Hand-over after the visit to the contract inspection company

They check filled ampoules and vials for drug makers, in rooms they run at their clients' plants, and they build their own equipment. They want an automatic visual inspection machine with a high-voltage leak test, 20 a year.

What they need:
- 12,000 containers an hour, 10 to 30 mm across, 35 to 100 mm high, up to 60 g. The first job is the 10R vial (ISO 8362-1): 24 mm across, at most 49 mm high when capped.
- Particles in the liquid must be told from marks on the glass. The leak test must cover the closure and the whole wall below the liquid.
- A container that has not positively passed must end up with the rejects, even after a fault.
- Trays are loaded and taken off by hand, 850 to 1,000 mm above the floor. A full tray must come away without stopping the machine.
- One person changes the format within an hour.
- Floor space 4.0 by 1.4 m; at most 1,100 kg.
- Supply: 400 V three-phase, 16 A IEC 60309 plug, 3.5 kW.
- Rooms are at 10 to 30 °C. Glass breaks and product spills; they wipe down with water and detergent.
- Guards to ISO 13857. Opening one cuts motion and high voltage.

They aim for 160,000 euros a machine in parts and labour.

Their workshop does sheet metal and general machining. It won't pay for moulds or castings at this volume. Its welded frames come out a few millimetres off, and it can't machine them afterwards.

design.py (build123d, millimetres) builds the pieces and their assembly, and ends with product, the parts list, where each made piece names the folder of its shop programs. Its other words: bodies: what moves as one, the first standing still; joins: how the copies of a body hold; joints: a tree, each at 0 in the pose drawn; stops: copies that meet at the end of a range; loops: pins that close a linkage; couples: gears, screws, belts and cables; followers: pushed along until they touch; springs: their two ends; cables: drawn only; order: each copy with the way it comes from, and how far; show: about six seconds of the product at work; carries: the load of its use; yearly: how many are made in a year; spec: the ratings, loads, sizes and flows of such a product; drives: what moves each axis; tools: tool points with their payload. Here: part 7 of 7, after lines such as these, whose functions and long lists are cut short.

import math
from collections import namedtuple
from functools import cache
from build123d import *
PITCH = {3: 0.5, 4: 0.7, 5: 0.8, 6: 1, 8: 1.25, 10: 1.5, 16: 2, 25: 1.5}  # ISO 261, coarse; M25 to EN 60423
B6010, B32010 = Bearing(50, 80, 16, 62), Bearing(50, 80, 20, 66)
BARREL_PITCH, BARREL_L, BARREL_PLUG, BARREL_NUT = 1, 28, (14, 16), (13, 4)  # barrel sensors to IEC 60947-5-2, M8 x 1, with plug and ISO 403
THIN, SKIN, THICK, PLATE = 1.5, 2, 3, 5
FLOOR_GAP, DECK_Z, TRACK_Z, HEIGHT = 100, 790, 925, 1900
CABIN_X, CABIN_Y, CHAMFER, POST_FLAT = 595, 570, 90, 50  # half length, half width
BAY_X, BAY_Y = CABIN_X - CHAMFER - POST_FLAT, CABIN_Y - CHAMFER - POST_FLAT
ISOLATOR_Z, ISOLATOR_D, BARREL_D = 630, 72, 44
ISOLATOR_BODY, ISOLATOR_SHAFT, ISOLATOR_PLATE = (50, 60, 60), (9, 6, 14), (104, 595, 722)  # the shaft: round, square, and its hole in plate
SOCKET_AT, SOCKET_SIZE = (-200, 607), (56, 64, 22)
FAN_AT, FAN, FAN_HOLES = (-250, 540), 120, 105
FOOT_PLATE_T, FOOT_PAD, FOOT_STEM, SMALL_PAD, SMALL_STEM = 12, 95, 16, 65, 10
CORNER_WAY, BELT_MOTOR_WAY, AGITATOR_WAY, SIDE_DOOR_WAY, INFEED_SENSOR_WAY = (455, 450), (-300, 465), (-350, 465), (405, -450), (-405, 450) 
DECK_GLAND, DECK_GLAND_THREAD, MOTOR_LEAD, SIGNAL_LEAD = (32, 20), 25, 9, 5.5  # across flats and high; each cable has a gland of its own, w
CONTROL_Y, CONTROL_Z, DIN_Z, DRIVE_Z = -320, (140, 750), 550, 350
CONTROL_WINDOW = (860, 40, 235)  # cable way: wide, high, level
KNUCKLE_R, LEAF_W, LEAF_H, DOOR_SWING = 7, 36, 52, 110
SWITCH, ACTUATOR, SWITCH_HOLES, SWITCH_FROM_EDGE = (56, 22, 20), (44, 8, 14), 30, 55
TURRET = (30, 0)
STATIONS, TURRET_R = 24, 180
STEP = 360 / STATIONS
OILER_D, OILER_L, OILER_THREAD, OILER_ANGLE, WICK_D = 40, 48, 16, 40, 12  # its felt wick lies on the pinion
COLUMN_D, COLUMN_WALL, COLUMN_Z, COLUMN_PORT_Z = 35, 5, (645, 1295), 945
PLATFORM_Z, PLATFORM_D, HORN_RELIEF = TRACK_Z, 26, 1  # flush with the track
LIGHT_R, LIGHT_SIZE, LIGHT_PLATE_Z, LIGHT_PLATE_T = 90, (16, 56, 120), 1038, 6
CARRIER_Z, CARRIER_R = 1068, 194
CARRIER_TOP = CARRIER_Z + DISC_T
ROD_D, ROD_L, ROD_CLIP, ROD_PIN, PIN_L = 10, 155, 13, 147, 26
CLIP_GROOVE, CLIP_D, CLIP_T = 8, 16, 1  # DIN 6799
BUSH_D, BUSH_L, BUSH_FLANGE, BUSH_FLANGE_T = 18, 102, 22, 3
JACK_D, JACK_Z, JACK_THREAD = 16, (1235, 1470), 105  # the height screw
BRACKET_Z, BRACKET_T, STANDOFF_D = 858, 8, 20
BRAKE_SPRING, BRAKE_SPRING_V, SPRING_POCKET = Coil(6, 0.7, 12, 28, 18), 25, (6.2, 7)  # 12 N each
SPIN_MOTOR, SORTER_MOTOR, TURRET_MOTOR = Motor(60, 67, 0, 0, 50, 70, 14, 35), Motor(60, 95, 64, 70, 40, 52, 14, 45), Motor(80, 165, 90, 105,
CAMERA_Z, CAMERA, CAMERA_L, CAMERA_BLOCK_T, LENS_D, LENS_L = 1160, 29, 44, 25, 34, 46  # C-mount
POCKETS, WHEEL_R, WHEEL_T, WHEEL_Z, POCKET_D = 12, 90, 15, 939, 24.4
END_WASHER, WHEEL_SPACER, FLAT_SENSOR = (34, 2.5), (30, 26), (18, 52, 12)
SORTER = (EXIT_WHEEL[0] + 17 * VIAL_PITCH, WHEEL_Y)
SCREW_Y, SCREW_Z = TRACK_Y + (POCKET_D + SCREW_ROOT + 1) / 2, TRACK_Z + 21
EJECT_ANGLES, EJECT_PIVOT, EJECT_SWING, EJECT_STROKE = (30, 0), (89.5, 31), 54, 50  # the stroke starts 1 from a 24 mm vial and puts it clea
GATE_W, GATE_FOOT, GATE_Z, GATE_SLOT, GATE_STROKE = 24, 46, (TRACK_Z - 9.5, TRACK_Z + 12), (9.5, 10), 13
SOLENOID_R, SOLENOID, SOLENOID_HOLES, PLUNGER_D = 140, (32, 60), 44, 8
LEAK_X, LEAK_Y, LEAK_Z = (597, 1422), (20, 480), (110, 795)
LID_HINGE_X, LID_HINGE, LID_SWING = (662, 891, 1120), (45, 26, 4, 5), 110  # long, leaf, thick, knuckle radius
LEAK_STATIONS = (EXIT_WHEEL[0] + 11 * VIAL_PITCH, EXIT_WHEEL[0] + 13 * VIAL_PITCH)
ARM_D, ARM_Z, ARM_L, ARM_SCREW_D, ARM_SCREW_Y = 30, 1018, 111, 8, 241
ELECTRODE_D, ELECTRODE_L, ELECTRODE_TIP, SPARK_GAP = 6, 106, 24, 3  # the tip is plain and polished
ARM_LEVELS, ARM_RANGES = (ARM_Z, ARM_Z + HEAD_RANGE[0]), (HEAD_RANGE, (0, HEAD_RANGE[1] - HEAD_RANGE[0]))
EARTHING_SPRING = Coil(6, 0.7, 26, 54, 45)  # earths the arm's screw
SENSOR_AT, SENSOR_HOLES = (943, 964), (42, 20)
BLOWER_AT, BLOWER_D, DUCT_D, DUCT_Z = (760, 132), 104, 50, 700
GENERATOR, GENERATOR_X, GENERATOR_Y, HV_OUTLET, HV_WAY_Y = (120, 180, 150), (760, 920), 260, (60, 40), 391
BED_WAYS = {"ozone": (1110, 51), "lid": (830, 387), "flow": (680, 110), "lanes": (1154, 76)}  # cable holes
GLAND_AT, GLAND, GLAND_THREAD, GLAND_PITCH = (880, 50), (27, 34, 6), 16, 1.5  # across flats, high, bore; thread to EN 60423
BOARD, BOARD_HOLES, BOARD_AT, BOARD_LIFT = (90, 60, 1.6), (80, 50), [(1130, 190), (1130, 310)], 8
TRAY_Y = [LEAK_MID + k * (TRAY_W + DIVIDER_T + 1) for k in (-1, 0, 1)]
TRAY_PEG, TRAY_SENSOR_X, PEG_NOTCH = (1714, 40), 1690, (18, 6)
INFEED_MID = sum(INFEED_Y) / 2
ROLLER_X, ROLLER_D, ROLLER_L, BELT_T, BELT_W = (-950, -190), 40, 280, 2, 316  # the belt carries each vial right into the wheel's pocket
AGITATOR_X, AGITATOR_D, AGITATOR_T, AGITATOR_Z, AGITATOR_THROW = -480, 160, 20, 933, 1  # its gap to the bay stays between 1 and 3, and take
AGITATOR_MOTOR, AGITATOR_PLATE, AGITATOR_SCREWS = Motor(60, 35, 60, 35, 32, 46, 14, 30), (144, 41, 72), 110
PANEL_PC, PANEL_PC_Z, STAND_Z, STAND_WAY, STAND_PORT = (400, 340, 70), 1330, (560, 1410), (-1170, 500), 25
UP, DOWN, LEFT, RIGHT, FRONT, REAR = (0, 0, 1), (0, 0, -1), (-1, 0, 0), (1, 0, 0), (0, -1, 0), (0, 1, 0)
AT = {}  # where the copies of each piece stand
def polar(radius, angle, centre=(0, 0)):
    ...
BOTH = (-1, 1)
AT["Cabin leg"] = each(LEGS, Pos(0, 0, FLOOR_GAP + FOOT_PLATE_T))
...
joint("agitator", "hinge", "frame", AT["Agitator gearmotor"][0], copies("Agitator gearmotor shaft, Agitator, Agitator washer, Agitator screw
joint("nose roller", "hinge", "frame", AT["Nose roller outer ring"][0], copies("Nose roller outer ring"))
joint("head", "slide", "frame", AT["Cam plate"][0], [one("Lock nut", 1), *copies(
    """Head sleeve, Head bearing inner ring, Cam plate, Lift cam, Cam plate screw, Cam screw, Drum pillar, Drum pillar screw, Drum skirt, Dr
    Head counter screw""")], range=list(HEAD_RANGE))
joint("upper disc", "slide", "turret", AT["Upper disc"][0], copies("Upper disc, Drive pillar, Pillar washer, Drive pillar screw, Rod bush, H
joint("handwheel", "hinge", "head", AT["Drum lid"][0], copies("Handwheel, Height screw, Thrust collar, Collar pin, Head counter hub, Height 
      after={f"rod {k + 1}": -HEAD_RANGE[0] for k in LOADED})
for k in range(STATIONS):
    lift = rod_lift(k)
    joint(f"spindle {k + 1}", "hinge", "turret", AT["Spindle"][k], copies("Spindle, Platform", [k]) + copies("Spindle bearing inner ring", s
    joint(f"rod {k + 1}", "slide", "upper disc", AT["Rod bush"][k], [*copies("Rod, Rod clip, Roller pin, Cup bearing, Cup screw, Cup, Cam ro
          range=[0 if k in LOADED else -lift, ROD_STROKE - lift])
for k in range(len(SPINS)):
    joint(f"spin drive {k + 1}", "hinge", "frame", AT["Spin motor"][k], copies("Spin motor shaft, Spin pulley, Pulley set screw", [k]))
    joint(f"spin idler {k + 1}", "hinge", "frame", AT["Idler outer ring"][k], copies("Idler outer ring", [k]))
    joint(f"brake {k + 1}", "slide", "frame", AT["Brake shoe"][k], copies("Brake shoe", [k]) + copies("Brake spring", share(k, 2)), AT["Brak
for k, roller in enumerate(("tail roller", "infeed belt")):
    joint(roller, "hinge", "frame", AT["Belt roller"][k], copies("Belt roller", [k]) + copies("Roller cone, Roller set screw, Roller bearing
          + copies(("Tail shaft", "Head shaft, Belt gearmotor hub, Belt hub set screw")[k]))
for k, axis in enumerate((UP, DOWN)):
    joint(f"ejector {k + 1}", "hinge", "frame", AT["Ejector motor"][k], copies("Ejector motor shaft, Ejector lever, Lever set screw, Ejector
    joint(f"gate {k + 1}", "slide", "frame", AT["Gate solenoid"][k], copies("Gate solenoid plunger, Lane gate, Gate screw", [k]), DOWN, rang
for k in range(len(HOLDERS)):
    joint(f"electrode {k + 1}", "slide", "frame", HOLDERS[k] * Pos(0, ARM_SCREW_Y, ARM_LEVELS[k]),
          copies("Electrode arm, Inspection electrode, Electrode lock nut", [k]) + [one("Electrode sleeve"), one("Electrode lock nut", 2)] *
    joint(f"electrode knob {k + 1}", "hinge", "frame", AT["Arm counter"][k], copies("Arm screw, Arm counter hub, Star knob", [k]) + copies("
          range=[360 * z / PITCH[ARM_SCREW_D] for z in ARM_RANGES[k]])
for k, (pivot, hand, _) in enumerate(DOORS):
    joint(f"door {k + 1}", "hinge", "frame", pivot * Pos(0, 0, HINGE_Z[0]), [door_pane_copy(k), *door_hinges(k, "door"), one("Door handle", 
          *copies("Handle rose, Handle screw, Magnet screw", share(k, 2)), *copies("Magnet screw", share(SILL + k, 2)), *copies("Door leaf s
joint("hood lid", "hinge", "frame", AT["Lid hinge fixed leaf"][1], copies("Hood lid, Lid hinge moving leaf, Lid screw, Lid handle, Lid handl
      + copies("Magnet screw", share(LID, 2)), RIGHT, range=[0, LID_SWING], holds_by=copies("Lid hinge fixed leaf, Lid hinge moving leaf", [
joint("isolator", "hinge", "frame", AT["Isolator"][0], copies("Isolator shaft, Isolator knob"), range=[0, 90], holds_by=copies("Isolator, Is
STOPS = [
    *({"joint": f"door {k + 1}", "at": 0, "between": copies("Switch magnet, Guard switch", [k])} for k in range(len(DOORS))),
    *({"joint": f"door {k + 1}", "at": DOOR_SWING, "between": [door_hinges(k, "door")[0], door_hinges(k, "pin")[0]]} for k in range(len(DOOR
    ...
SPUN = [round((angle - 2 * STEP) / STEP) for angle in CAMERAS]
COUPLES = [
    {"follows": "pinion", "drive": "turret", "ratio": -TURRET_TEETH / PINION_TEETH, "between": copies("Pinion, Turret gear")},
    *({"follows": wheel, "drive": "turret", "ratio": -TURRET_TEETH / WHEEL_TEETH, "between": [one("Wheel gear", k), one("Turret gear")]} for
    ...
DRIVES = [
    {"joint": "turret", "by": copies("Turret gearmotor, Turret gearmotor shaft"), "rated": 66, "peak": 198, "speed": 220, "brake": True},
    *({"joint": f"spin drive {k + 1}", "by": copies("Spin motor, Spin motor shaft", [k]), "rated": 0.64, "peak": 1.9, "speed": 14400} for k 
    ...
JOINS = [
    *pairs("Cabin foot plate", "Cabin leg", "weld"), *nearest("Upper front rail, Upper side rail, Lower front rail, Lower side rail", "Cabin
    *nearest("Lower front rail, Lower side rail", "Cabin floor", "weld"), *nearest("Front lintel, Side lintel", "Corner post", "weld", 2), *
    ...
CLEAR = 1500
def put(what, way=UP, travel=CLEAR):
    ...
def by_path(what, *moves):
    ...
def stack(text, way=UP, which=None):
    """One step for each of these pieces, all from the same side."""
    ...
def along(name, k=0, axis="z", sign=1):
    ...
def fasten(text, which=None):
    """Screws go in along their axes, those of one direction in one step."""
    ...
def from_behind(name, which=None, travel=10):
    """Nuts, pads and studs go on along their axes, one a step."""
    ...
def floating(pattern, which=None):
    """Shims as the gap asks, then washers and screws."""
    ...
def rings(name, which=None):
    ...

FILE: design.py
def group(name, steps, way=UP, travel=CLEAR):
    """Built aside, then brought in as one."""
    return [{"group": name, "steps": steps}, *put([f"@{name}"], way, travel)]


def per(count, steps):
    return [step for k in range(count) for step in steps(k)]


def cabin_frame_steps():
    return (put("Cabin leg") + put("Cabin foot plate", DOWN) + put("Lower front rail, Lower side rail") + put("Upper front rail, Upper side rail") + put("Cabin floor", DOWN)
            + from_behind("Earth stud", [3]) + stack("Foot lock nut, Levelling foot", DOWN, range(4)))


def control_steps():
    return (put("Control plate") + put("Mounting rail", FRONT) + fasten("Mounting rail screw") + put(", ".join([*RAIL_UNITS, *PLATE_UNITS]), FRONT) + fasten("Drive screw") + fasten("Earth screw", [0]))


def deck_steps():
    return (stack("Deck, Deck skin, Motor gland, Signal gland, Motor collar, Turret housing, Wheel housing") + fasten("Housing screw") + put("Tall track post") + fasten("Tall post screw")
            + put(copies("Guard switch", range(SILL, len(CATCHES)))) + fasten("Sill switch screw")
            + group("infeed dock", put("Infeed dock") + put(copies("Dock pin", (0, 1)), DOWN) + put(copies("Dock pin", (4, 5)), LEFT))
            + group("leak dock", put("Leak dock") + put(copies("Dock pin", (2, 3)), DOWN) + put(copies("Dock pin", (6, 7)))) + fasten("Dock screw")
            + group("turret shaft", stack("Turret shaft, Steady bush") + put([one("Lip seal")], DOWN) + put(rings("Turret bearing", [0]), DOWN)) + from_behind("Grease nipple")
            + put("Bearing spacer", DOWN) + put(rings("Turret bearing", [1]), DOWN) + put([one("Lip seal", 1)], DOWN) + put("Gear spacer", DOWN)
            + put(rings("Wheel bearing", (0, 2))) + put("Wheel shaft") + put("Wheel spacer", DOWN) + put(rings("Wheel bearing", (1, 3)), DOWN) + put(copies("Drive pin", (0, 1)))
            + put("Clutch sensor", DOWN) + fasten("Clutch sensor screw")
            + by_path(copies("Turret key, Wheel key"), (20, 0, 0), (0, 0, -200)) + stack("Turret gear, Lock nut", DOWN, [0]) + stack("Overload clutch, Wheel gear", DOWN) + fasten("Wheel gear screw")
            + put(copies("End washer", (1, 2)), DOWN) + fasten("End screw with thread lock", (1, 2))
            + per(len(TOWERS), lambda k: group(f"camera {k + 1}", stack("Camera mast, Mirror bracket", along("Camera mast", k, "x"), [k]) + fasten("Mirror screw", share(k, 2))
                                               + put([one("Mirror", k)]) + stack("Camera block, Camera", along("Camera mast", k, "x"), [k]) + fasten("Camera screw", share(k, 2))))
            + fasten("Mast screw") + put("Gear pillar", DOWN)
            + group("turret drive", put("Gear plate") + put("Turret gearmotor, Turret gearmotor shaft", DOWN) + fasten("Turret motor screw") + stack("Pinion, End washer", UP, [0])
                    + fasten("End screw with thread lock", [0]) + by_path(copies("Gear oiler"), (0, 0, -54), (*polar(150, OILER_ANGLE), 0)), DOWN)
            + group("column support", put("Column plate") + put("Column foot", DOWN) + fasten("Column foot screw"), DOWN)
            + fasten("Gear plate screw") + put("Column") + fasten("Column set screw", (0, 1)))


def lower_disc_steps():
    return (stack("Lower disc, Pillar bush") + put(rings("Spindle bearing", range(0, 2 * STATIONS, 2))) + put(rings("Spindle bearing", range(1, 2 * STATIONS, 2))) + put("Bearing cover ring")
            + fasten("Cover ring screw") + put("Spindle", DOWN) + stack("Platform, Light screen") + fasten("Light screen screw"))


def spin_unit_steps(k):
    outward = along("Brake shoe", k, "x")
    return (put([one("Spin plate", k)]) + put(copies("Spin motor, Spin motor shaft", [k]), DOWN) + fasten("Spin motor screw", share(k, 4)) + put([one("Spin pulley", k)])
            + fasten("Pulley set screw", [k]) + put([one("Idler post", k)]) + put(rings("Idler", [k])) + put([one("Idler washer", k)]) + fasten("Idler screw", [k])
            + [{"put": [one("Spin belt", k)], "in_place": "wound"}] + put([one("Brake shoe", k)]) + put(copies("Shoe screw", share(k, 2)))
            + put(copies("Brake spring", share(k, 2)), outward, 20) + put([one("Brake abutment", k)], outward, 20) + fasten("Brake screw", share(k, 2)))


def rod_steps(k):
    inward = along("Rod", k, "x", -1)
    return (group(f"holder {k + 1}", put([one("Rod", k)]) + put([one("Rod clip", k)], inward, 20) + group(f"cup {k + 1}", stack("Cup, Cup bearing", UP, [k]), DOWN, 30)
                  + fasten("Cup screw", [k]) + put([spring_copy(k)], UP, ROD_L), DOWN, 400)
            + put([one("Roller pin", k)], along("Rod", k, "x"), 60) + by_path([one("Cam roller", k)], Vector(inward) * 10, (0, 0, 100)))


def head_steps():
    return (put("Upper disc") + put("Rod bush", DOWN) + put(rings("Head bearing")) + put("Bearing retainer") + fasten("Retainer screw") + put("Head sleeve") + put([one("Lock nut", 1)], DOWN)
            + put("Drive pillar", DOWN) + put("Pillar washer") + fasten("Drive pillar screw")
            + group("cam", stack("Cam plate, Lift cam, Drum pillar") + fasten("Cam screw") + fasten("Drum pillar screw", range(3))) + fasten("Cam plate screw") + per(STATIONS, rod_steps))


def drum_steps():
    return (stack("Drum skirt, Drum shoulder, Drum shell, Drum lid") + put("Head counter, Head counter hub") + fasten("Head counter screw"))


def leak_frame_steps():
    return (put("Inner leak leg, Outer leak leg") + put("Leak foot plate", DOWN) + put(copies("Long leak rail, Cross leak rail", (0, 2))) + put("Leak shelf") + put("Cover lug", FRONT)
            + put(copies("Long leak rail, Cross leak rail", (1, 3))) + from_behind("Earth stud", [4]) + from_behind("Weld bush") + stack("Foot lock nut, Levelling foot", DOWN, range(4, 8))
            + stack("High voltage generator, Board spacer, Detection board") + fasten("Generator screw, Board screw") + put("Leak cross bar") + fasten("Cross bar screw")
            + put("Beam end plate") + fasten("End plate screw") + stack("Beam, Table bracket") + fasten("Beam screw, Bracket screw")
            + put(copies("Beam pin", range(4)), FRONT) + put(copies("Beam pin", range(4, 8)), REAR) + put("Table strap") + fasten("Strap screw"))


def leak_bed_steps():
    return (stack("Leak bed, Bed grommet") + put("Sorter gearmotor, Sorter gearmotor shaft, Ozone blower", DOWN) + fasten("Sorter motor screw, Blower screw") + put("Sorter hub") + fasten("Hub set screw")
            + put([one("Drive pin", 2)]) + stack("Holder base, Electrode holder") + fasten("Holder screw, Earthing screw") + put("Earthing spring")
            + put("Short track post") + fasten("Under bed screw", range(4))
            + put("Ejector motor, Ejector motor shaft", DOWN) + fasten("Ejector motor screw") + fasten("Earth screw", [1])
            + per(len(EJECTORS), lambda k: group(f"lever {k + 1}", stack("Ejector lever, Ejector pin", UP, [k]))) + fasten("Lever set screw")
            + put("Gate solenoid, Gate solenoid plunger", DOWN) + put("Lane gate") + fasten("Solenoid screw, Gate screw")
            + group("detection electrodes", put("Electrode bed") + put("Detection electrode", DOWN) + fasten("Electrode screw")) + put("Leak track") + fasten("Track screw", range(5, 9))
            + group("pocket sensor", put("Sensor plate") + put("Pocket sensor", REAR) + fasten("Pocket sensor screw") + put("Insulating screen", FRONT) + fasten("Sensor plate screw"))
            + fasten("Insulator screw")
            + put("Ozone sensor, Flow switch, Cable gland, Hood filler")
            + group("hood frame", stack("Hood post, Hood rail, Hood stay") + fasten("Hood rail screw") + put(copies("Pane block", range(8, 12)), REAR) + fasten("Block screw", range(8, 12)))
            + fasten("Under bed screw", range(4, 10)) + put([one("Guard switch", LID)]) + fasten("Switch screw", share(LID, 2)))


def infeed_steps():
    # The belt is drawn round the rollers and spliced in place
    return (stack("Infeed base, Infeed leg, Long infeed rail, Cross infeed rail") + from_behind("Earth stud", [5]) + stack("Small foot lock nut, Small levelling foot", DOWN)
            + put("Conveyor tie bar") + fasten("Tie bar screw") + put("Conveyor side")
            + per(len(ROLLER_X), lambda k: group(f"belt roller {k + 1}", put([one("Belt roller", k)]) + from_behind("Roller cone", share(k, 2), 40)))
            + put("Tail shaft, Head shaft", REAR) + fasten("Roller set screw") + put("Slider bed, Loading plate")
            + group("shelf", stack("Conveyor end cover, Loading shelf, Stop rail spacer, Tray stop rail") + fasten("Shelf screw, Stop rail screw") + from_behind("Shelf nut"))
            + fasten("Conveyor side screw, Slider bed screw") + per(2, lambda k: by_path(copies("Slider bed nut", share(k, 7)), (0, -45 * BOTH[k], 0), (0, 0, -200), (CLEAR, 0, 0)))
            + per(4, lambda k: put(rings("Roller bearing", [k]), INFEED_WALLS[k % 2][1]) + put([copies("Roller bearing block, Head bearing block")[k]], INFEED_WALLS[k % 2][1]))
            + put("Jack lug") + fasten("Jack lug screw, Jack screw")
            + put("Belt gearmotor, Belt gearmotor hub", REAR) + fasten("Bearing block screw, Belt motor screw, Belt hub set screw") + [{"put": copies("Infeed belt"), "in_place": "wound"}]
            + put("Front funnel guide, Rear funnel guide, Entry guide") + fasten("Funnel screw") + put("Nose spacer") + put(rings("Nose roller")) + fasten("Nose screw")
            + group("agitator", put("Agitator plate") + put("Agitator gearmotor, Agitator gearmotor shaft") + fasten("Agitator motor screw") + stack("Agitator, Agitator washer", DOWN)
                    + fasten("Agitator screw")) + fasten("Agitator plate screw")
            + group("tunnel", put("Infeed tunnel") + put("Infeed gateway", LEFT) + fasten("Infeed gateway screw") + put([one("Skin grommet", 1)], RIGHT)) + fasten("Tunnel screw"))


def screw_steps():
    """The screw is laid in and pushed into the gearmotor's hub; the tailstock slides on to its other end."""
    flights = [step for flight in copies("Screw segment, Screw end") for step in put([flight], RIGHT)]
    return (group("screw", put("Screw core") + flights + put("Segment pin", DOWN) + put("Core pin"))[:1] + by_path(["@screw"], (25, 0, 0), (0, 0, CLEAR)) + fasten("Core set screw")
            + group("tailstock", put("Tailstock") + put(rings("Tail bearing"), LEFT))[:1] + by_path(["@tailstock"], (9, 0, 0), (0, 0, CLEAR)) + fasten("Tailstock screw"))


def canopy_steps():
    return (put("Corner post") + put("Front lintel, Side lintel") + from_behind("Tapping pad") + put("Roof")
            + put(copies("Guard switch", range(LID)), DOWN) + fasten("Switch screw", range(2 * LID))
            + put(copies("Pane block", CANOPY_BLOCKS[:3]), RIGHT) + put(copies("Pane block", CANOPY_BLOCKS[3:]), LEFT) + fasten("Block screw", CANOPY_BLOCKS))

def door_steps(k):
    out, inward = along("Door handle", k), along("Door handle", k, sign=-1)
    return group(f"door leaf {k + 1}", put([door_pane_copy(k)]) + put(copies("Handle rose", share(k, 2)), out) + put([one("Door handle", k)], out) + put(copies("Switch magnet", (k, SILL + k)), inward)
                 + fasten("Handle screw, Magnet screw", share(k, 2)) + fasten("Magnet screw", share(SILL + k, 2))
                 + put(door_hinges(k, "door") + door_hinges(k, "pin"), out) + fasten("Door leaf screw", share(k, 4)), out)

def hinge_screw_steps(k):
    """These come in through the left wall, which is still open."""
    spot = AT["Hinge screw"][2 * k].position
    return by_path(copies("Hinge screw", share(k, 2)), Vector(along("Hinge screw", 2 * k)) * 70, (0, 0, 1620 - spot.Z), (0, -spot.Y, 0), (-CLEAR, 0, 0))


ORDER = (
    group("cabin frame", cabin_frame_steps()) + group("control plate", control_steps()) + floating("Control plate screw") + group("deck", deck_steps()) + fasten("Deck screw")
    + put("Standoff") + per(len(SPINS), lambda k: group(f"spin unit {k + 1}", spin_unit_steps(k))[:1]
                            + by_path([f"@spin unit {k + 1}"], (0, 0, 120), Vector(along("Spin plate", k, "x")) * -20, (0, 0, CLEAR))) + fasten("Standoff screw", range(6))
    + group("lower disc", lower_disc_steps()) + fasten("Disc screw") + by_path(copies("Column grommet"), (0, -20, 0), (0, 0, CLEAR))
    + put("Light collar") + fasten("Column set screw", [2])
    + group("lights", put("Light plate") + put("Back light", DOWN) + fasten("Light screw", range(3, 9))) + fasten("Light screw", range(3))
    + put(copies("Frame spacer", range(4)), RIGHT) + group("leak frame", leak_frame_steps(), RIGHT)
    + group("leak bed", leak_bed_steps()) + by_path(copies("Bed screw", (0, 2, 4)), (0, 0, 100), (0, -200, 0)) + fasten("Bed screw", (1, 3, 5)) + fasten("Leak dock screw")
    + floating("Leak frame bolt", ()) + per(2, lambda k: by_path(copies("Leak frame bolt", share(k, 2)), (98, 0, 0), (0, BOTH[k] * CLEAR, 0)))
    + group("cabin track", stack("Cabin track, Transfer lip")) + fasten("Track screw", range(5))
    + put(copies("Frame spacer", range(4, 8)), LEFT) + group("infeed", infeed_steps(), LEFT)
    + by_path(copies("Infeed dock screw"), (45, 0, 0), (0, 0, -25), (0, CLEAR, 0)) + floating("Infeed frame bolt")
    + put("Screw gearmotor, Screw gearmotor hub") + fasten("Standoff screw", (6, 7)) + screw_steps()
    + put("Centre guide, Guide rail") + by_path(copies(", ".join(LANE_GUIDES)), (0, 0, 150), (CLEAR, 0, 0))
    + put("Lane wall") + fasten("Guide knob, Lane wall screw")
    + stack("Star wheel, Sorting wheel, Wheel cone, Wheel knob, Sorter knob, Cap rail spacer, Cap rail")
    + group("sorter cover", put("Sorter cover") + put(copies("Sensor nut", range(3, 6))) + put("Lane sensor"))[:1] + by_path(["@sorter cover"], (0, 0, 150), (CLEAR, 0, 0))
    + fasten("Rail knob, Insulating knob")
    + put("Electrode arm", REAR) + by_path([one("Electrode lock nut", 2)], (0, 0, -8), (21.5, 0, 0), (0, 0, CLEAR)) + by_path(copies("Electrode sleeve"), (21.5, 0, 0), (0, 0, CLEAR))
    + stack("Arm screw, Inspection electrode, Electrode lock nut", UP, (0, 1))
    + put("Arm counter, Arm counter hub") + fasten("Arm counter screw") + put("Star knob") + fasten("Knob set screw")
    + put("Vial") + group("head", head_steps()) + put("Head pin", RIGHT, 30) + put("Height nut") + fasten("Column set screw", [3])
    + group("height screw", stack("Height screw, Thrust collar") + put("Collar pin", RIGHT)) + group("drum", drum_steps()) + fasten("Drum pillar screw", range(3, 6)) + put("Handwheel")
    + fasten("Height set screw")
    + per(len(TOWERS), lambda k: group(f"tower {k + 1}", stack("Tower cover, Tower cap", UP, [k]))) + fasten("Tower screw")
    + group("canopy", canopy_steps(), UP, 2000) + fasten("Post screw") + put([one("Pane block", 3)], RIGHT) + put([one("Pane block", 7)], LEFT) + fasten("Block screw", (3, 7))
    + by_path(copies("Hood front pane"), (0, -100, 0), (CLEAR, 0, 0)) + put("Right pane", RIGHT) + per(len(DOORS), door_steps) + per(2 * len(DOORS), hinge_screw_steps)
    + group("left wall", put("Left pane") + put("Light shield, Sensor bar", RIGHT) + put("Infeed sensor", DOWN) + fasten("Shield screw, Sensor bar screw, Infeed sensor screw"))[:1]
    + by_path(["@left wall"], (-100, 0, 0), (0, 0, CLEAR))
    + fasten("Pane screw") + group("right panel", put("Right panel") + from_behind("Earth stud", [2]) + put("Service socket", RIGHT) + fasten("Fitting screw", range(4, 8))
                                   + from_behind("Fitting nut", range(4, 8)), RIGHT) + put("Left panel", LEFT)
    + put("Leak front skin", RIGHT) + by_path(copies("Leak leg skin, Leak plinth"), (0, -40, 0), (CLEAR, 0, 0))
    + put([one("Emergency stop button", 3)], FRONT) + put([one("Stop button nut", 2)], REAR)
    + group("leak rear wall", put("Leak rear skin") + from_behind("Earth stud", [1]) + put("Mains inlet", REAR) + fasten("Fitting screw", range(4)) + from_behind("Fitting nut", range(4))
            + put(copies("Emergency stop button", (1, 2)), REAR) + put(copies("Stop button nut", (0, 1)), FRONT), REAR)
    + put("Infeed rear skin", REAR) + put("Infeed front skin", FRONT) + fasten("Leak skin screw, End wall screw, Infeed skin screw") + put(copies("Ozone duct, Skin grommet", [0]), REAR)
    + put("Leak cover", FRONT) + fasten("Cover fastener")
    + group("main switch", put("Isolator plate") + from_behind("Earth stud", [0]) + put("Isolator, Isolator shaft", REAR) + fasten("Isolator screw"), FRONT) + fasten("Isolator plate screw")
    + group("front panel", put("Front panel") + put("Isolator bezel, Isolator knob", FRONT) + fasten("Bezel screw"), FRONT)
    + group("rear panel", put("Rear panel") + put("Cabinet fan", FRONT) + fasten("Fan screw"), REAR)
    + put([one("Plinth")], FRONT) + put([one("Plinth", 1)], REAR) + fasten("Panel fastener, Plinth screw")
    + group("hood end", stack("Hood end pane, Lane cover, Outfeed gateway, Lane cover end", RIGHT) + fasten("Outfeed gateway screw")) + fasten("Hood pane screw")
    + group("lid", put("Hood lid") + put("Lid hinge fixed leaf, Lid hinge moving leaf") + put([one("Switch magnet", LID)], FRONT) + put("Lid handle", REAR)
            + fasten("Lid screw, Lid handle screw") + fasten("Magnet screw", share(LID, 2))) + fasten("Lid hinge screw")
    + put("End plate grommet", RIGHT) + group("table", stack("Table, Tray divider") + put("Tray bar", DOWN) + stack("Sensor nut, Tray sensor", DOWN, range(3))
                                              + fasten("Divider screw, Tray peg")) + fasten("Table screw") + put("Tray")
    + per(len(TRAY_Y), lambda k: group(f"follower {k + 1}", stack("Follower handle, " + "Reject flag, " * (k == 0) + "Tray follower", DOWN, [k]) + fasten("Follower screw", share(k, 2))))
    + put("Tray slide")
    + group("operator panel", stack("Screen stand, Touch screen, Emergency stop button, Reset button", REAR, [0]) + fasten("Touch screen screw"), REAR) + fasten("Stand screw")
)

# ---------------------------------------------------------------- product: cables

MAINS, SERVO, SIGNAL, DATA, EARTH, HIGH_VOLTAGE, HOSE = "black rubber", "orange rubber", "grey rubber", "green rubber", "yellow rubber", "white rubber", "blue rubber"
TERMINAL_TOP = BOARD[2] + 10
BEHIND, UPPER_WAY, LOWER_WAY, ON_FLOOR = CONTROL_Y + 50, DIN_Z + 82, CONTROL_WINDOW[2] - CONTROL_WINDOW[1] / 2, FLOOR_GAP + FOOT_PLATE_T + 8


def cable(d, finish, start, moves, *values):
    """Straight runs with bends of 3.5 diameters' radius. A move x, y or z goes to that coordinate, h level to a point, p to a point."""
    corners = [Vector(start)]
    for move, value in zip(moves, values, strict=True):
        last = tuple(corners[-1])
        corners.append(Vector(value) if move == "p" else Vector(*tuple(value)[:2], last[2]) if move == "h" else Vector([value if axis == move else v for axis, v in zip("xyz", last)]))
    ways = [(b - a).normalized() for a, b in zip(corners, corners[1:])]
    stops = [(corners[0], ways[0])]
    for corner, before, after in zip(corners[1:], ways, ways[1:]):
        lead = 3.5 * d * max(math.tan(math.radians(before.get_angle(after)) / 2), 0.5)
        stops += [(corner - before * lead, before), (corner + after * lead, after)]
    return {"d": d, "finish": finish, "through": [["frame", list(point), list(way)] for point, way in [*stops, (corners[-1], ways[-1])]]}


def terminal(unit, side, across=0, out=25, k=0):
    """A point on a control unit's upper (1) or lower (-1) row of terminals."""
    spot = AT[unit][k].position
    return Vector(spot.X + across, CONTROL_Y - out, spot.Z + side * (RAIL_UNITS | PLATE_UNITS)[unit][2] / 2)


def jumper(d, finish, start, end, level):
    return cable(d, finish, start, "zhz", level, end, end.Z)


def spot_on(name, k, *offset):
    return (AT[name][k] * Pos(*offset)).position


def panel_cables():
    drives = [*(("Servo drive", k) for k in range(len(AT["Servo drive"]))), ("Inverter", 0)]
    switch, stud, breaker = spot_on("Isolator", 0, 0, 0, -ISOLATOR_BODY[2]), spot_on("Earth screw", 0, -4, 0, 3), terminal("Breaker", 1, -12)
    return [
        cable(10, MAINS, spot_on("Mains inlet", 0, 0, 0, -30), "yxzyxy", 330, 360, ISOLATOR_Z + 15, switch.Y + 40, 5, switch.Y),
        cable(10, MAINS, switch + Vector(-14, 0, 2), "yxyz", switch.Y + 70, breaker.X, breaker.Y, breaker.Z),
        jumper(8, MAINS, terminal("Breaker", -1), terminal("Contactor", -1), DIN_Z - 75), jumper(8, MAINS, terminal("Contactor", 1, -8), terminal("Contactor", 1, 8, k=1), DIN_Z + 70),
        jumper(8, MAINS, terminal("Contactor", -1, -10, k=1), terminal("Terminal block", -1, -50), DIN_Z - 70),
        cable(4, EARTH, terminal("Terminal block", -1, 58, 8), "zhx", stud.Z, stud - Vector(60, 0), stud.X),
        *(jumper(6, MAINS, terminal("Terminal block", -1, 9 * n - 35), terminal(unit, 1, 0, 100, k), DIN_Z - 54 - 6 * n) for n, (unit, k) in enumerate(drives)),
        *(jumper(5, DATA, terminal(a, 1, 12, 120, j), terminal(b, 1, -12, 120, k), DRIVE_Z + 95) for (a, j), (b, k) in zip(drives, drives[1:])),
        *(jumper(4, SIGNAL, terminal(a, 1, 12, 66, j), terminal(b, 1, -12, 66, k), DRIVE_Z + 92) for (a, j), (b, k) in zip(drives, drives[1:])),
        jumper(4, SIGNAL, terminal("Safety relay", -1, 6, 15), terminal("Inverter", 1, 12, 66), DRIVE_Z + 92),
        jumper(5, SIGNAL, terminal("Terminal block", 1, -15, 12), terminal("Contactor", 1, 15, 12), DIN_Z + 62),
        jumper(5, SIGNAL, terminal("Contactor", -1, 15, 12), terminal("Contactor", -1, 15, 12, 1), DIN_Z - 62),
        jumper(5, SIGNAL, terminal("Contactor", 1, 18, 56, 1), terminal("PLC", 1, 98, 50), UPPER_WAY + 12),  # feeds the outputs for agitator and gates
        jumper(5, DATA, terminal("PLC", -1, -90), terminal("Inverter", 1, 20, 120), DRIVE_Z + 100), jumper(5, DATA, terminal("PLC", -1, 10), terminal("Vision computer", 1, 60, 60), DRIVE_Z + 125),
        jumper(6, MAINS, terminal("Breaker", -1, -24, 45), terminal("Control breaker", -1, 0, 45), DRIVE_Z + 90),
        jumper(6, MAINS, terminal("Control breaker", 1, 8, 45), terminal("Power supply", 1, -15, 45), UPPER_WAY + 16),
        jumper(6, SIGNAL, terminal("Safety relay", -1, 0, 30), terminal("PLC", -1, -50, 30), DRIVE_Z + 110),
        jumper(6, SIGNAL, terminal("Power supply", 1, -15), terminal("Terminal block", 1, 55), UPPER_WAY + 8),
        jumper(6, SIGNAL, terminal("Power supply", -1, 0, 70), terminal("Vision computer", 1, -60, 70), DRIVE_Z + 108),
        jumper(5, SIGNAL, terminal("Power supply", -1, 15, 45), terminal("PLC", -1, -70, 45), DRIVE_Z + 116), jumper(5, SIGNAL, terminal("Power supply", 1, 10, 50), terminal("Safety relay", 1, -5, 50), UPPER_WAY),
        *(jumper(5, SIGNAL, terminal("Safety relay", -1, 0, 58 + 8 * k), terminal("Contactor", -1, 12, 58 + 8 * k, k), DRIVE_Z + 98) for k in (0, 1)),
        cable(6, MAINS, terminal("Control breaker", 1, -8), "zyxzyx", UPPER_WAY + 26, BEHIND - 25, CABIN_X - 80, SOCKET_AT[1], SOCKET_AT[0], CABIN_X - 24),
        cable(4, SIGNAL, terminal("Terminal block", 1, 20), "zyxyzy", UPPER_WAY, BEHIND, FAN_AT[0], CABIN_Y - 90, FAN_AT[1], CABIN_Y - SKIN - 25),
    ]


def earth_cables():
    front, rear, right, floor, shelf, base = (spot_on("Earth stud", k, 0, 0, STUD_L) for k in range(len(AT["Earth stud"])))
    level, bed = UPPER_WAY + 9, spot_on("Earth screw", 1, 0, 0, 5)
    runs = [("zxy", front.Z, front.X, front.Y), ("zyxyxzy", level, BEHIND + 10, 462, 280, rear.X, rear.Z, rear.Y), ("zyxzyx", level, BEHIND - 15, right.X - 80, right.Z, right.Y, right.X),
            ("zyxyz", level, BEHIND + 25, *floor), ("zyxyxz", level, BEHIND + 15, 470, shelf.Y, shelf.X, shelf.Z), ("zyxyxz", level, BEHIND + 20, -470, base.Y, base.X, base.Z)]
    return [*(cable(4, EARTH, terminal("Terminal block", 1, 6 * n - 58), *run) for n, run in enumerate(runs)), cable(4, EARTH, bed, "zxz", 520, shelf.X - 4, shelf.Z - 7)]


def cabin_cables():
    sides = [spot_on("Spin motor", k, SPIN_MOTOR.square / 2, 0, -14) for k in range(len(SPINS))]
    tails = [spot_on("Screw gearmotor", 0, 0, 0, BRACKET_Z - SCREW_Z - 112), spot_on("Turret gearmotor", 0, 0, 0, -TURRET_MOTOR.length - TURRET_MOTOR.gear_l)]
    runs = [*(("hzh", way, end.Z, end) for way, end in zip(SPIN_WAYS, sides)), *(("hz", end, end.Z) for end in tails)]
    found = [cable(MOTOR_LEAD, SERVO, terminal("Servo drive", -1, 0, 80, k), "zyz" + moves, LOWER_WAY, BEHIND - 10, ON_FLOOR, *values) for k, (moves, *values) in enumerate(runs)]
    for k in range(len(WHEELS)):
        end = spot_on("Clutch sensor", k, 0, -FLAT_SENSOR[0] / 2, FLAT_SENSOR[2] / 2)
        found.append(cable(4, SIGNAL, terminal("PLC", 1, 60 + 8 * k), "zyxyzy", UPPER_WAY + 14, BEHIND + 35, end.X, end.Y + 60, end.Z, end.Y))
    found.append(cable(MOTOR_LEAD, SERVO, terminal("Inverter", -1, 20, 80), "zyzhzx", LOWER_WAY, BEHIND - 10, ON_FLOOR + 10, BELT_MOTOR_WAY, 1080, BELT_MOTOR_WAY[0] + 30))
    agitator = AT["Skin grommet"][1].position
    found.append(cable(SIGNAL_LEAD, SIGNAL, terminal("PLC", 1, 76), "zyxyzyx", UPPER_WAY + 20, BEHIND + 45, *AGITATOR_WAY, agitator.Z, agitator.Y, AGITATOR_X + AGITATOR_MOTOR.square / 2))
    for k, way in enumerate(CAMERA_WAYS):
        riser, light, aside = Vector(way), spot_on("Back light", k, -LIGHT_SIZE[0] / 2, 0, 0), TURRET[0] + 4 * (k - 1)
        found += [cable(SIGNAL_LEAD, DATA, terminal("Vision computer", -1, 20 * k - 60), "zyxyzhz", LOWER_WAY, BEHIND + 20 - 7 * k, riser.X, riser.Y, CAMERA_Z + 85, spot_on("Camera", k, -9, 0, 0), CAMERA_Z + CAMERA_L),
                  cable(4, SIGNAL, terminal("PLC", 1, 5 * k - 100), "zyzxyzyh", UPPER_WAY, BEHIND + 70 + 4 * k, UPPER_WAY - 30, aside, TURRET[1], COLUMN_PORT_Z, TURRET[1] - 45, light)]
    for k in range(LID):
        start, relay, front = spot_on("Guard switch", k, 0, SWITCH[1], SWITCH[2] / 2), terminal("Safety relay", 1, 6, 20 + 13 * k), AT["Guard switch"][k].position.Y < 0
        sx, sy, side = math.copysign(1, start.X), math.copysign(1, start.Y), k == LID - 1
        post = (sx * (CABIN_X - 65 + 5 * side), sy * (CABIN_Y - 65 - 5 * side))
        way, lower, link = SIDE_DOOR_WAY if side else (sx * CORNER_WAY[0], sy * CORNER_WAY[1]), spot_on("Guard switch", SILL + k, 0, SWITCH[1], SWITCH[2] / 2), start - Vector(0, 0, 6)
        riser = (post[0], post[1] - sy * 14) if side else (post[0] - sx * 8, post[1])
        found.append(cable(4, MAINS, lower, ("yxzxy", "xyzyx")[side], *riser[::2 * side - 1], link.Z, *(link.X, link.Y)[::1 - 2 * side]))
        found.append(cable(SIGNAL_LEAD, SIGNAL, start, ("yx", "xy")[side] + "zhzyxyz", *post[::2 * side - 1], DECK_Z + 45, way, UPPER_WAY + 25 + 8 * front + 6 * side,
                           -CORNER_WAY[1] - 40 if front else BEHIND - 6 * k, relay.X, relay.Y, relay.Z))
    sensor = spot_on("Infeed sensor", 0, 0, -26, 6)
    found.append(cable(SIGNAL_LEAD, SIGNAL, terminal("PLC", 1, -84), "zyxyzhy", UPPER_WAY + 6, BEHIND + 30, *INFEED_SENSOR_WAY, sensor.Z, (sensor.X, BAY_Y - 60), sensor.Y))
    stand, button = AT["Screen stand"][0].position, spot_on("Emergency stop button", 0, 0, 0, -STOP_DEEP)
    for s, d, finish, start, level, last, ends in ((1, 6, DATA, terminal("Vision computer", -1, -90), LOWER_WAY, "y", [button.Y]),
                                                    (-1, 5, SIGNAL, terminal("Safety relay", 1, -5), UPPER_WAY + 12, "ypy", [stand.Y + 38, (button.X, stand.Y + 38, button.Z), button.Y])):
        found.append(cable(d, finish, start, "zyxzyxyxz" + last, level, BEHIND + 40, -490 + 4 * s, STAND_WAY[1] + 4 * s, INFEED_MID, STAND_WAY[0], stand.Y, stand.X + 8 * s, PANEL_PC_Z, *ends))
    return [*found, cable(3, SIGNAL, spot_on("Reset button", 0, 0, -6, -STOP_DEEP), "yxy", stand.Y + 44, button.X, button.Y)]


def to_leak_cabinet(n, start, moves, *values):
    return cable(4, SIGNAL, start, "zyxy" + moves, UPPER_WAY + 20, BEHIND + 80 + 5 * n, 470 - 5 * n, 330 + 5 * n, *values)


def leak_cables():
    ozone, flow, pocket = spot_on("Ozone sensor", 0, -12, 0, 22), spot_on("Flow switch", 0, 29, 0, 50), spot_on("Pocket sensor", 0, SENSOR_HOLES[0] / 2 + 6, 0, 10)
    lid, blower = spot_on("Guard switch", LID, -SWITCH[0] / 2, SWITCH[1] / 2, 5), DUCT_Z - 45
    ends, over_rail = [("xyzx", *BED_WAYS["lid"], lid.Z, lid.X)], (LEAK_Y[0] + 80, BED_UNDER - 35)
    for k in range(len(HOLDERS)):
        plug = spot_on("Detection board", k, BOARD[0] / 2 - 6, 0, TERMINAL_TOP)
        ends += [("xzhz", plug.X + 60, plug.Z + 60, plug, plug.Z), ("xyz", GENERATOR_X[k] + 40, GENERATOR_Y - 70, SHELF_Z + GENERATOR[2])]
    ends += [("xyzyzyx", GLAND_AT[0], *over_rail, GLAND_AT[1], pocket.Z, pocket.Y, pocket.X), ("xyz", *BLOWER_AT, blower), ("xyzx", *BED_WAYS["flow"], flow.Z, flow.X),
             ("xyzyzxzx", BED_WAYS["ozone"][0], *over_rail, ozone.Y, ozone.Z + 58, ozone.X - 38, ozone.Z, ozone.X)]
    starts = [terminal("Safety relay", 1, -5, 35), *(terminal("PLC", 1, 11 * n - 70) for n in range(len(ends) - 1))]
    found = [cable(4, MAINS, start, "zyxy" + moves, UPPER_WAY, BEHIND + 64 - 5 * n, 380 + 5 * n, 355 - 5 * n, *values) for n, (start, (moves, *values)) in enumerate(zip(starts, ends))]
    port = spot_on("Flow switch", 0, -13, 0, 100)  # its hose senses the blower's draught
    found.append(cable(4, HOSE, port, "xzyxyz", port.X - 40, TRACK_Z, BLOWER_AT[1] + 33, *BLOWER_AT, BED_UNDER))
    found.append(cable(MOTOR_LEAD, SERVO, terminal("Servo drive", -1, 0, 80, 5), "zyzxyzxz", LOWER_WAY, BEHIND - 10, ON_FLOOR, 480, SORTER[1], 560, SORTER[0], BED_UNDER - SORTER_MOTOR.length - SORTER_MOTOR.gear_l))
    for k, x in enumerate(LEAK_STATIONS):
        ejector, gate, stop = spot_on("Ejector motor", k, 0, 0, -SPIN_MOTOR.length), spot_on("Gate solenoid", k, 0, 0, -SOLENOID[1]), spot_on("Emergency stop button", k + 1, 0, 0, -STOP_DEEP)
        found += [cable(MOTOR_LEAD, SERVO, terminal("Servo drive", -1, 0, 80, 6 + k), "zyzxyzxz", LOWER_WAY, BEHIND + 10 * k, ON_FLOOR, 468 - 12 * k, ejector.Y, 580, ejector.X, ejector.Z),
                  to_leak_cabinet(k, terminal("PLC", 1, 84 + 6 * k), "xyz", *gate), to_leak_cabinet(k + 2, terminal("Safety relay", 1, -5, 60 + 8 * k), "xzy", stop.X, stop.Z, stop.Y),
                  to_leak_cabinet(k + 4, terminal("Contactor", 1, 18, 40 + 8 * k, 1), "xyz", GENERATOR_X[k] + 20, GENERATOR_Y - 70, SHELF_Z + GENERATOR[2])]
        tip, foot, back = spot_on("Inspection electrode", k, 0, 0, ELECTRODE_L), spot_on("Electrode screw", k, 0, 0, 5), spot_on("High voltage generator", k, 40, 0, GENERATOR[2])
        sense, ground = (spot_on("Detection board", k, 6 - BOARD[0] / 2, s * 2.5, TERMINAL_TOP) for s in (1, -1))
        lead = cable(7, HIGH_VOLTAGE, spot_on("High voltage generator", k, 0, HV_OUTLET[0], GENERATOR[2] + HV_OUTLET[1]), "zyzxzyz",
                     440, HV_WAY_Y, (540, LEAK_Z[1])[k], x, tip.Z + ARM_RANGES[k][1] + 40, tip.Y, tip.Z)
        lead["through"][-1][0] = f"electrode {k + 1}"
        found += [lead, cable(3, MAINS, foot, "zxzhz", 820 + 10 * k, 846 + 4 * k, 420, sense, sense.Z), jumper(3, MAINS, back, ground, 390 + 8 * k)]
    service = spot_on("Emergency stop button", 3, 0, 0, -STOP_DEEP)
    found.append(to_leak_cabinet(-4, terminal("Safety relay", 1, 0, 64), "xzy", service.X, service.Z, service.Y))
    for k, y in enumerate(TRAY_Y):
        found.append(to_leak_cabinet(k + 6, terminal("PLC", 1, 20 + 6 * k), "xyzx", 1280 - 8 * k, y, TRAY_WAY_Z, TRAY_SENSOR_X - BARREL_PLUG[0] / 2))
        way, plug = polar(2.6, 120 * k, BED_WAYS["lanes"]), spot_on("Lane sensor", k, 0, 0, -BARREL_L - BARREL_PLUG[1])
        found.append(to_leak_cabinet(-1 - k, terminal("PLC", 1, 38 + 6 * k), "xyzyzhz", way[0], *over_rail, way[1], plug.Z + 42 - 6 * k, plug, plug.Z))
    return found

# ---------------------------------------------------------------- product: at work


def index_steps(count):
    """Each index moves turret, wheels and screw on by one vial; in the dwell the belts spin three vials and an ejector strokes."""
    def feed(time):
        return {"infeed belt": 168 * time, "agitator": 108 * time}

    steps = []
    for n in range(1, count + 1):
        gates = {"gate 1": GATE_STROKE * (n < 3), "gate 2": GATE_STROKE * (n > 3)}
        steps.append({"move": {"turret": n * STEP, "leak screw": n * 360, "sorting wheel": -n * 360 / POCKETS, **gates, **feed(n - 0.5)}, "seconds": 0.4})
        for half, stroke in ((0.5, EJECT_STROKE), (0, 0)):
            spins = {f"spin drive {k + 1}": (n - half) * 720 for k in range(len(SPINS))}
            steps.append({"move": {**feed(n - half / 2), "ejector 1": stroke * (n < 3), "ejector 2": stroke * (n > 3), **spins}, "seconds": 0.3})
    return steps


def seated(name, k, coil, first, second):
    """A compression spring between two bodies."""
    return {"copy": one(name, k), "from": [first, list(spot_on(name, k, 0, 0, 0))], "to": [second, list(spot_on(name, k, 0, 0, coil.fitted))]}


GUARDS = {"door 1": DOOR_SWING - 10, "door 3": DOOR_SWING - 10, "door 5": DOOR_SWING - 20, "hood lid": LID_SWING - 20}
FORMAT = {"handwheel": 360 * 10 / PITCH[JACK_D], **{f"electrode knob {k + 1}": 360 * 10 / PITCH[ARM_SCREW_D] for k in range(len(HOLDERS))}}  # for containers 10 higher

product = {
    "name": "Automatic visual inspection machine for ampoules and vials, with leak test",
    "yearly": 20,
    "pieces": piece_list(),
    "bodies": BODIES,
    "joins": JOINS,
    "joints": JOINTS,
    "stops": STOPS,
    "loops": [{"between": ["upper disc", "head"], "at": [*TURRET, CARRIER_TOP - B6010.width / 2], "axis": list(UP)}],
    "couples": COUPLES,
    "followers": [{"joint": f"rod {k + 1}", "between": [one("Cam roller", k), one("Lift cam")], "toward": -1} for k in range(STATIONS)],
    "springs": [{"copy": spring_copy(k), "from": [f"rod {k + 1}", list((RODS[k] * Pos(0, 0, ROD_CLIP + CLIP_T)).position)],
                 "to": ["upper disc", list((SPINDLES[k] * Pos(0, 0, CARRIER_Z - BUSH_FLANGE_T)).position)]} for k in range(STATIONS)]
    + [seated("Brake spring", k, BRAKE_SPRING, f"brake {k // 2 + 1}", "frame") for k in range(len(AT["Brake spring"]))]
    + [seated("Earthing spring", k, EARTHING_SPRING, "frame", f"electrode knob {k + 1}") for k in range(len(HOLDERS))],
    "drives": DRIVES,
    "tools": [{"on": one("Platform", SPUN[1]), "at": list((SPINDLES[SPUN[1]] * Pos(0, 0, PLATFORM_Z)).position), "payload_kg": 0.06}],
    # 400 V, three phases, 16 A: inlet, main switch, breaker. Earth runs from the terminal block to the control plate, each frame, the leak bed and the three sheets with mains fittings.
    # 230 V a phase, 10 A, through two contactors in series and a fuse each: eight servo drives (5 A, 15 A peak) and the inverter, 2.5 kW in all. Each drive reaches its motor, encoder and brake
    #   by one hybrid cable of 4 x 1 mm2 and two pairs: drives 1 to 3 the spin motors, 4 the screw, 5 the turret (brake output), 6 the sorting wheel, 7 and 8 the ejectors; the inverter the belt.
    # 230 V, 10 A, 30 mA, from the control breaker: service socket and power supply.
    # 24 V, 20 A, from the power supply, of which 16.5 A are used: generators 120 W, vision computer 90, touch screen 40, blower 40, agitator 20, gates 20, lights 18, cameras 9, fan 4,
    #   The generators' 5 A, and the 1.7 A of agitator and gates, run through the fourth poles of both contactors.
    #   PLC outputs, 1.7 A at most: three back lights and blower in one group, agitator and two gate solenoids in the other, which the contactors feed; and the generators' set points.
    #   PLC inputs: infeed, pocket, ozone, air flow, two clutch, three lane and three tray-full sensors, two detection boards (0 to 10 V). Vision computer: three cameras and the touch screen (power and data).
    # Up to 35 kV, 3 mA: generator, inspection electrode, vial, detection electrode, the board's burden resistor, and the return lead to the generator.
    # Four stop buttons, eleven guard switches (a door's two in series) and the reset button go to the safety relay. It drops both contactors, and opens the chain through the safe-torque-off inputs of inverter and drives.
    # A motion bus chains PLC, inverter and drives.
    "cables": panel_cables() + earth_cables() + cabin_cables() + leak_cables(),
    "order": ORDER,
    "show": [{"light": True, "seconds": 0.3}, *index_steps(4), {"move": GUARDS | FORMAT, "seconds": 1.2},
             {"move": dict.fromkeys(GUARDS | FORMAT, 0), "seconds": 1}],
    "carries": [{"on": copies("Tray"), "newtons": 200}, {"on": copies("Loading shelf"), "newtons": 100}],
    "spec": {"size": [3630, 1240, HEIGHT], "grams": 965000, "volts": 400, "watts": 3500},
}
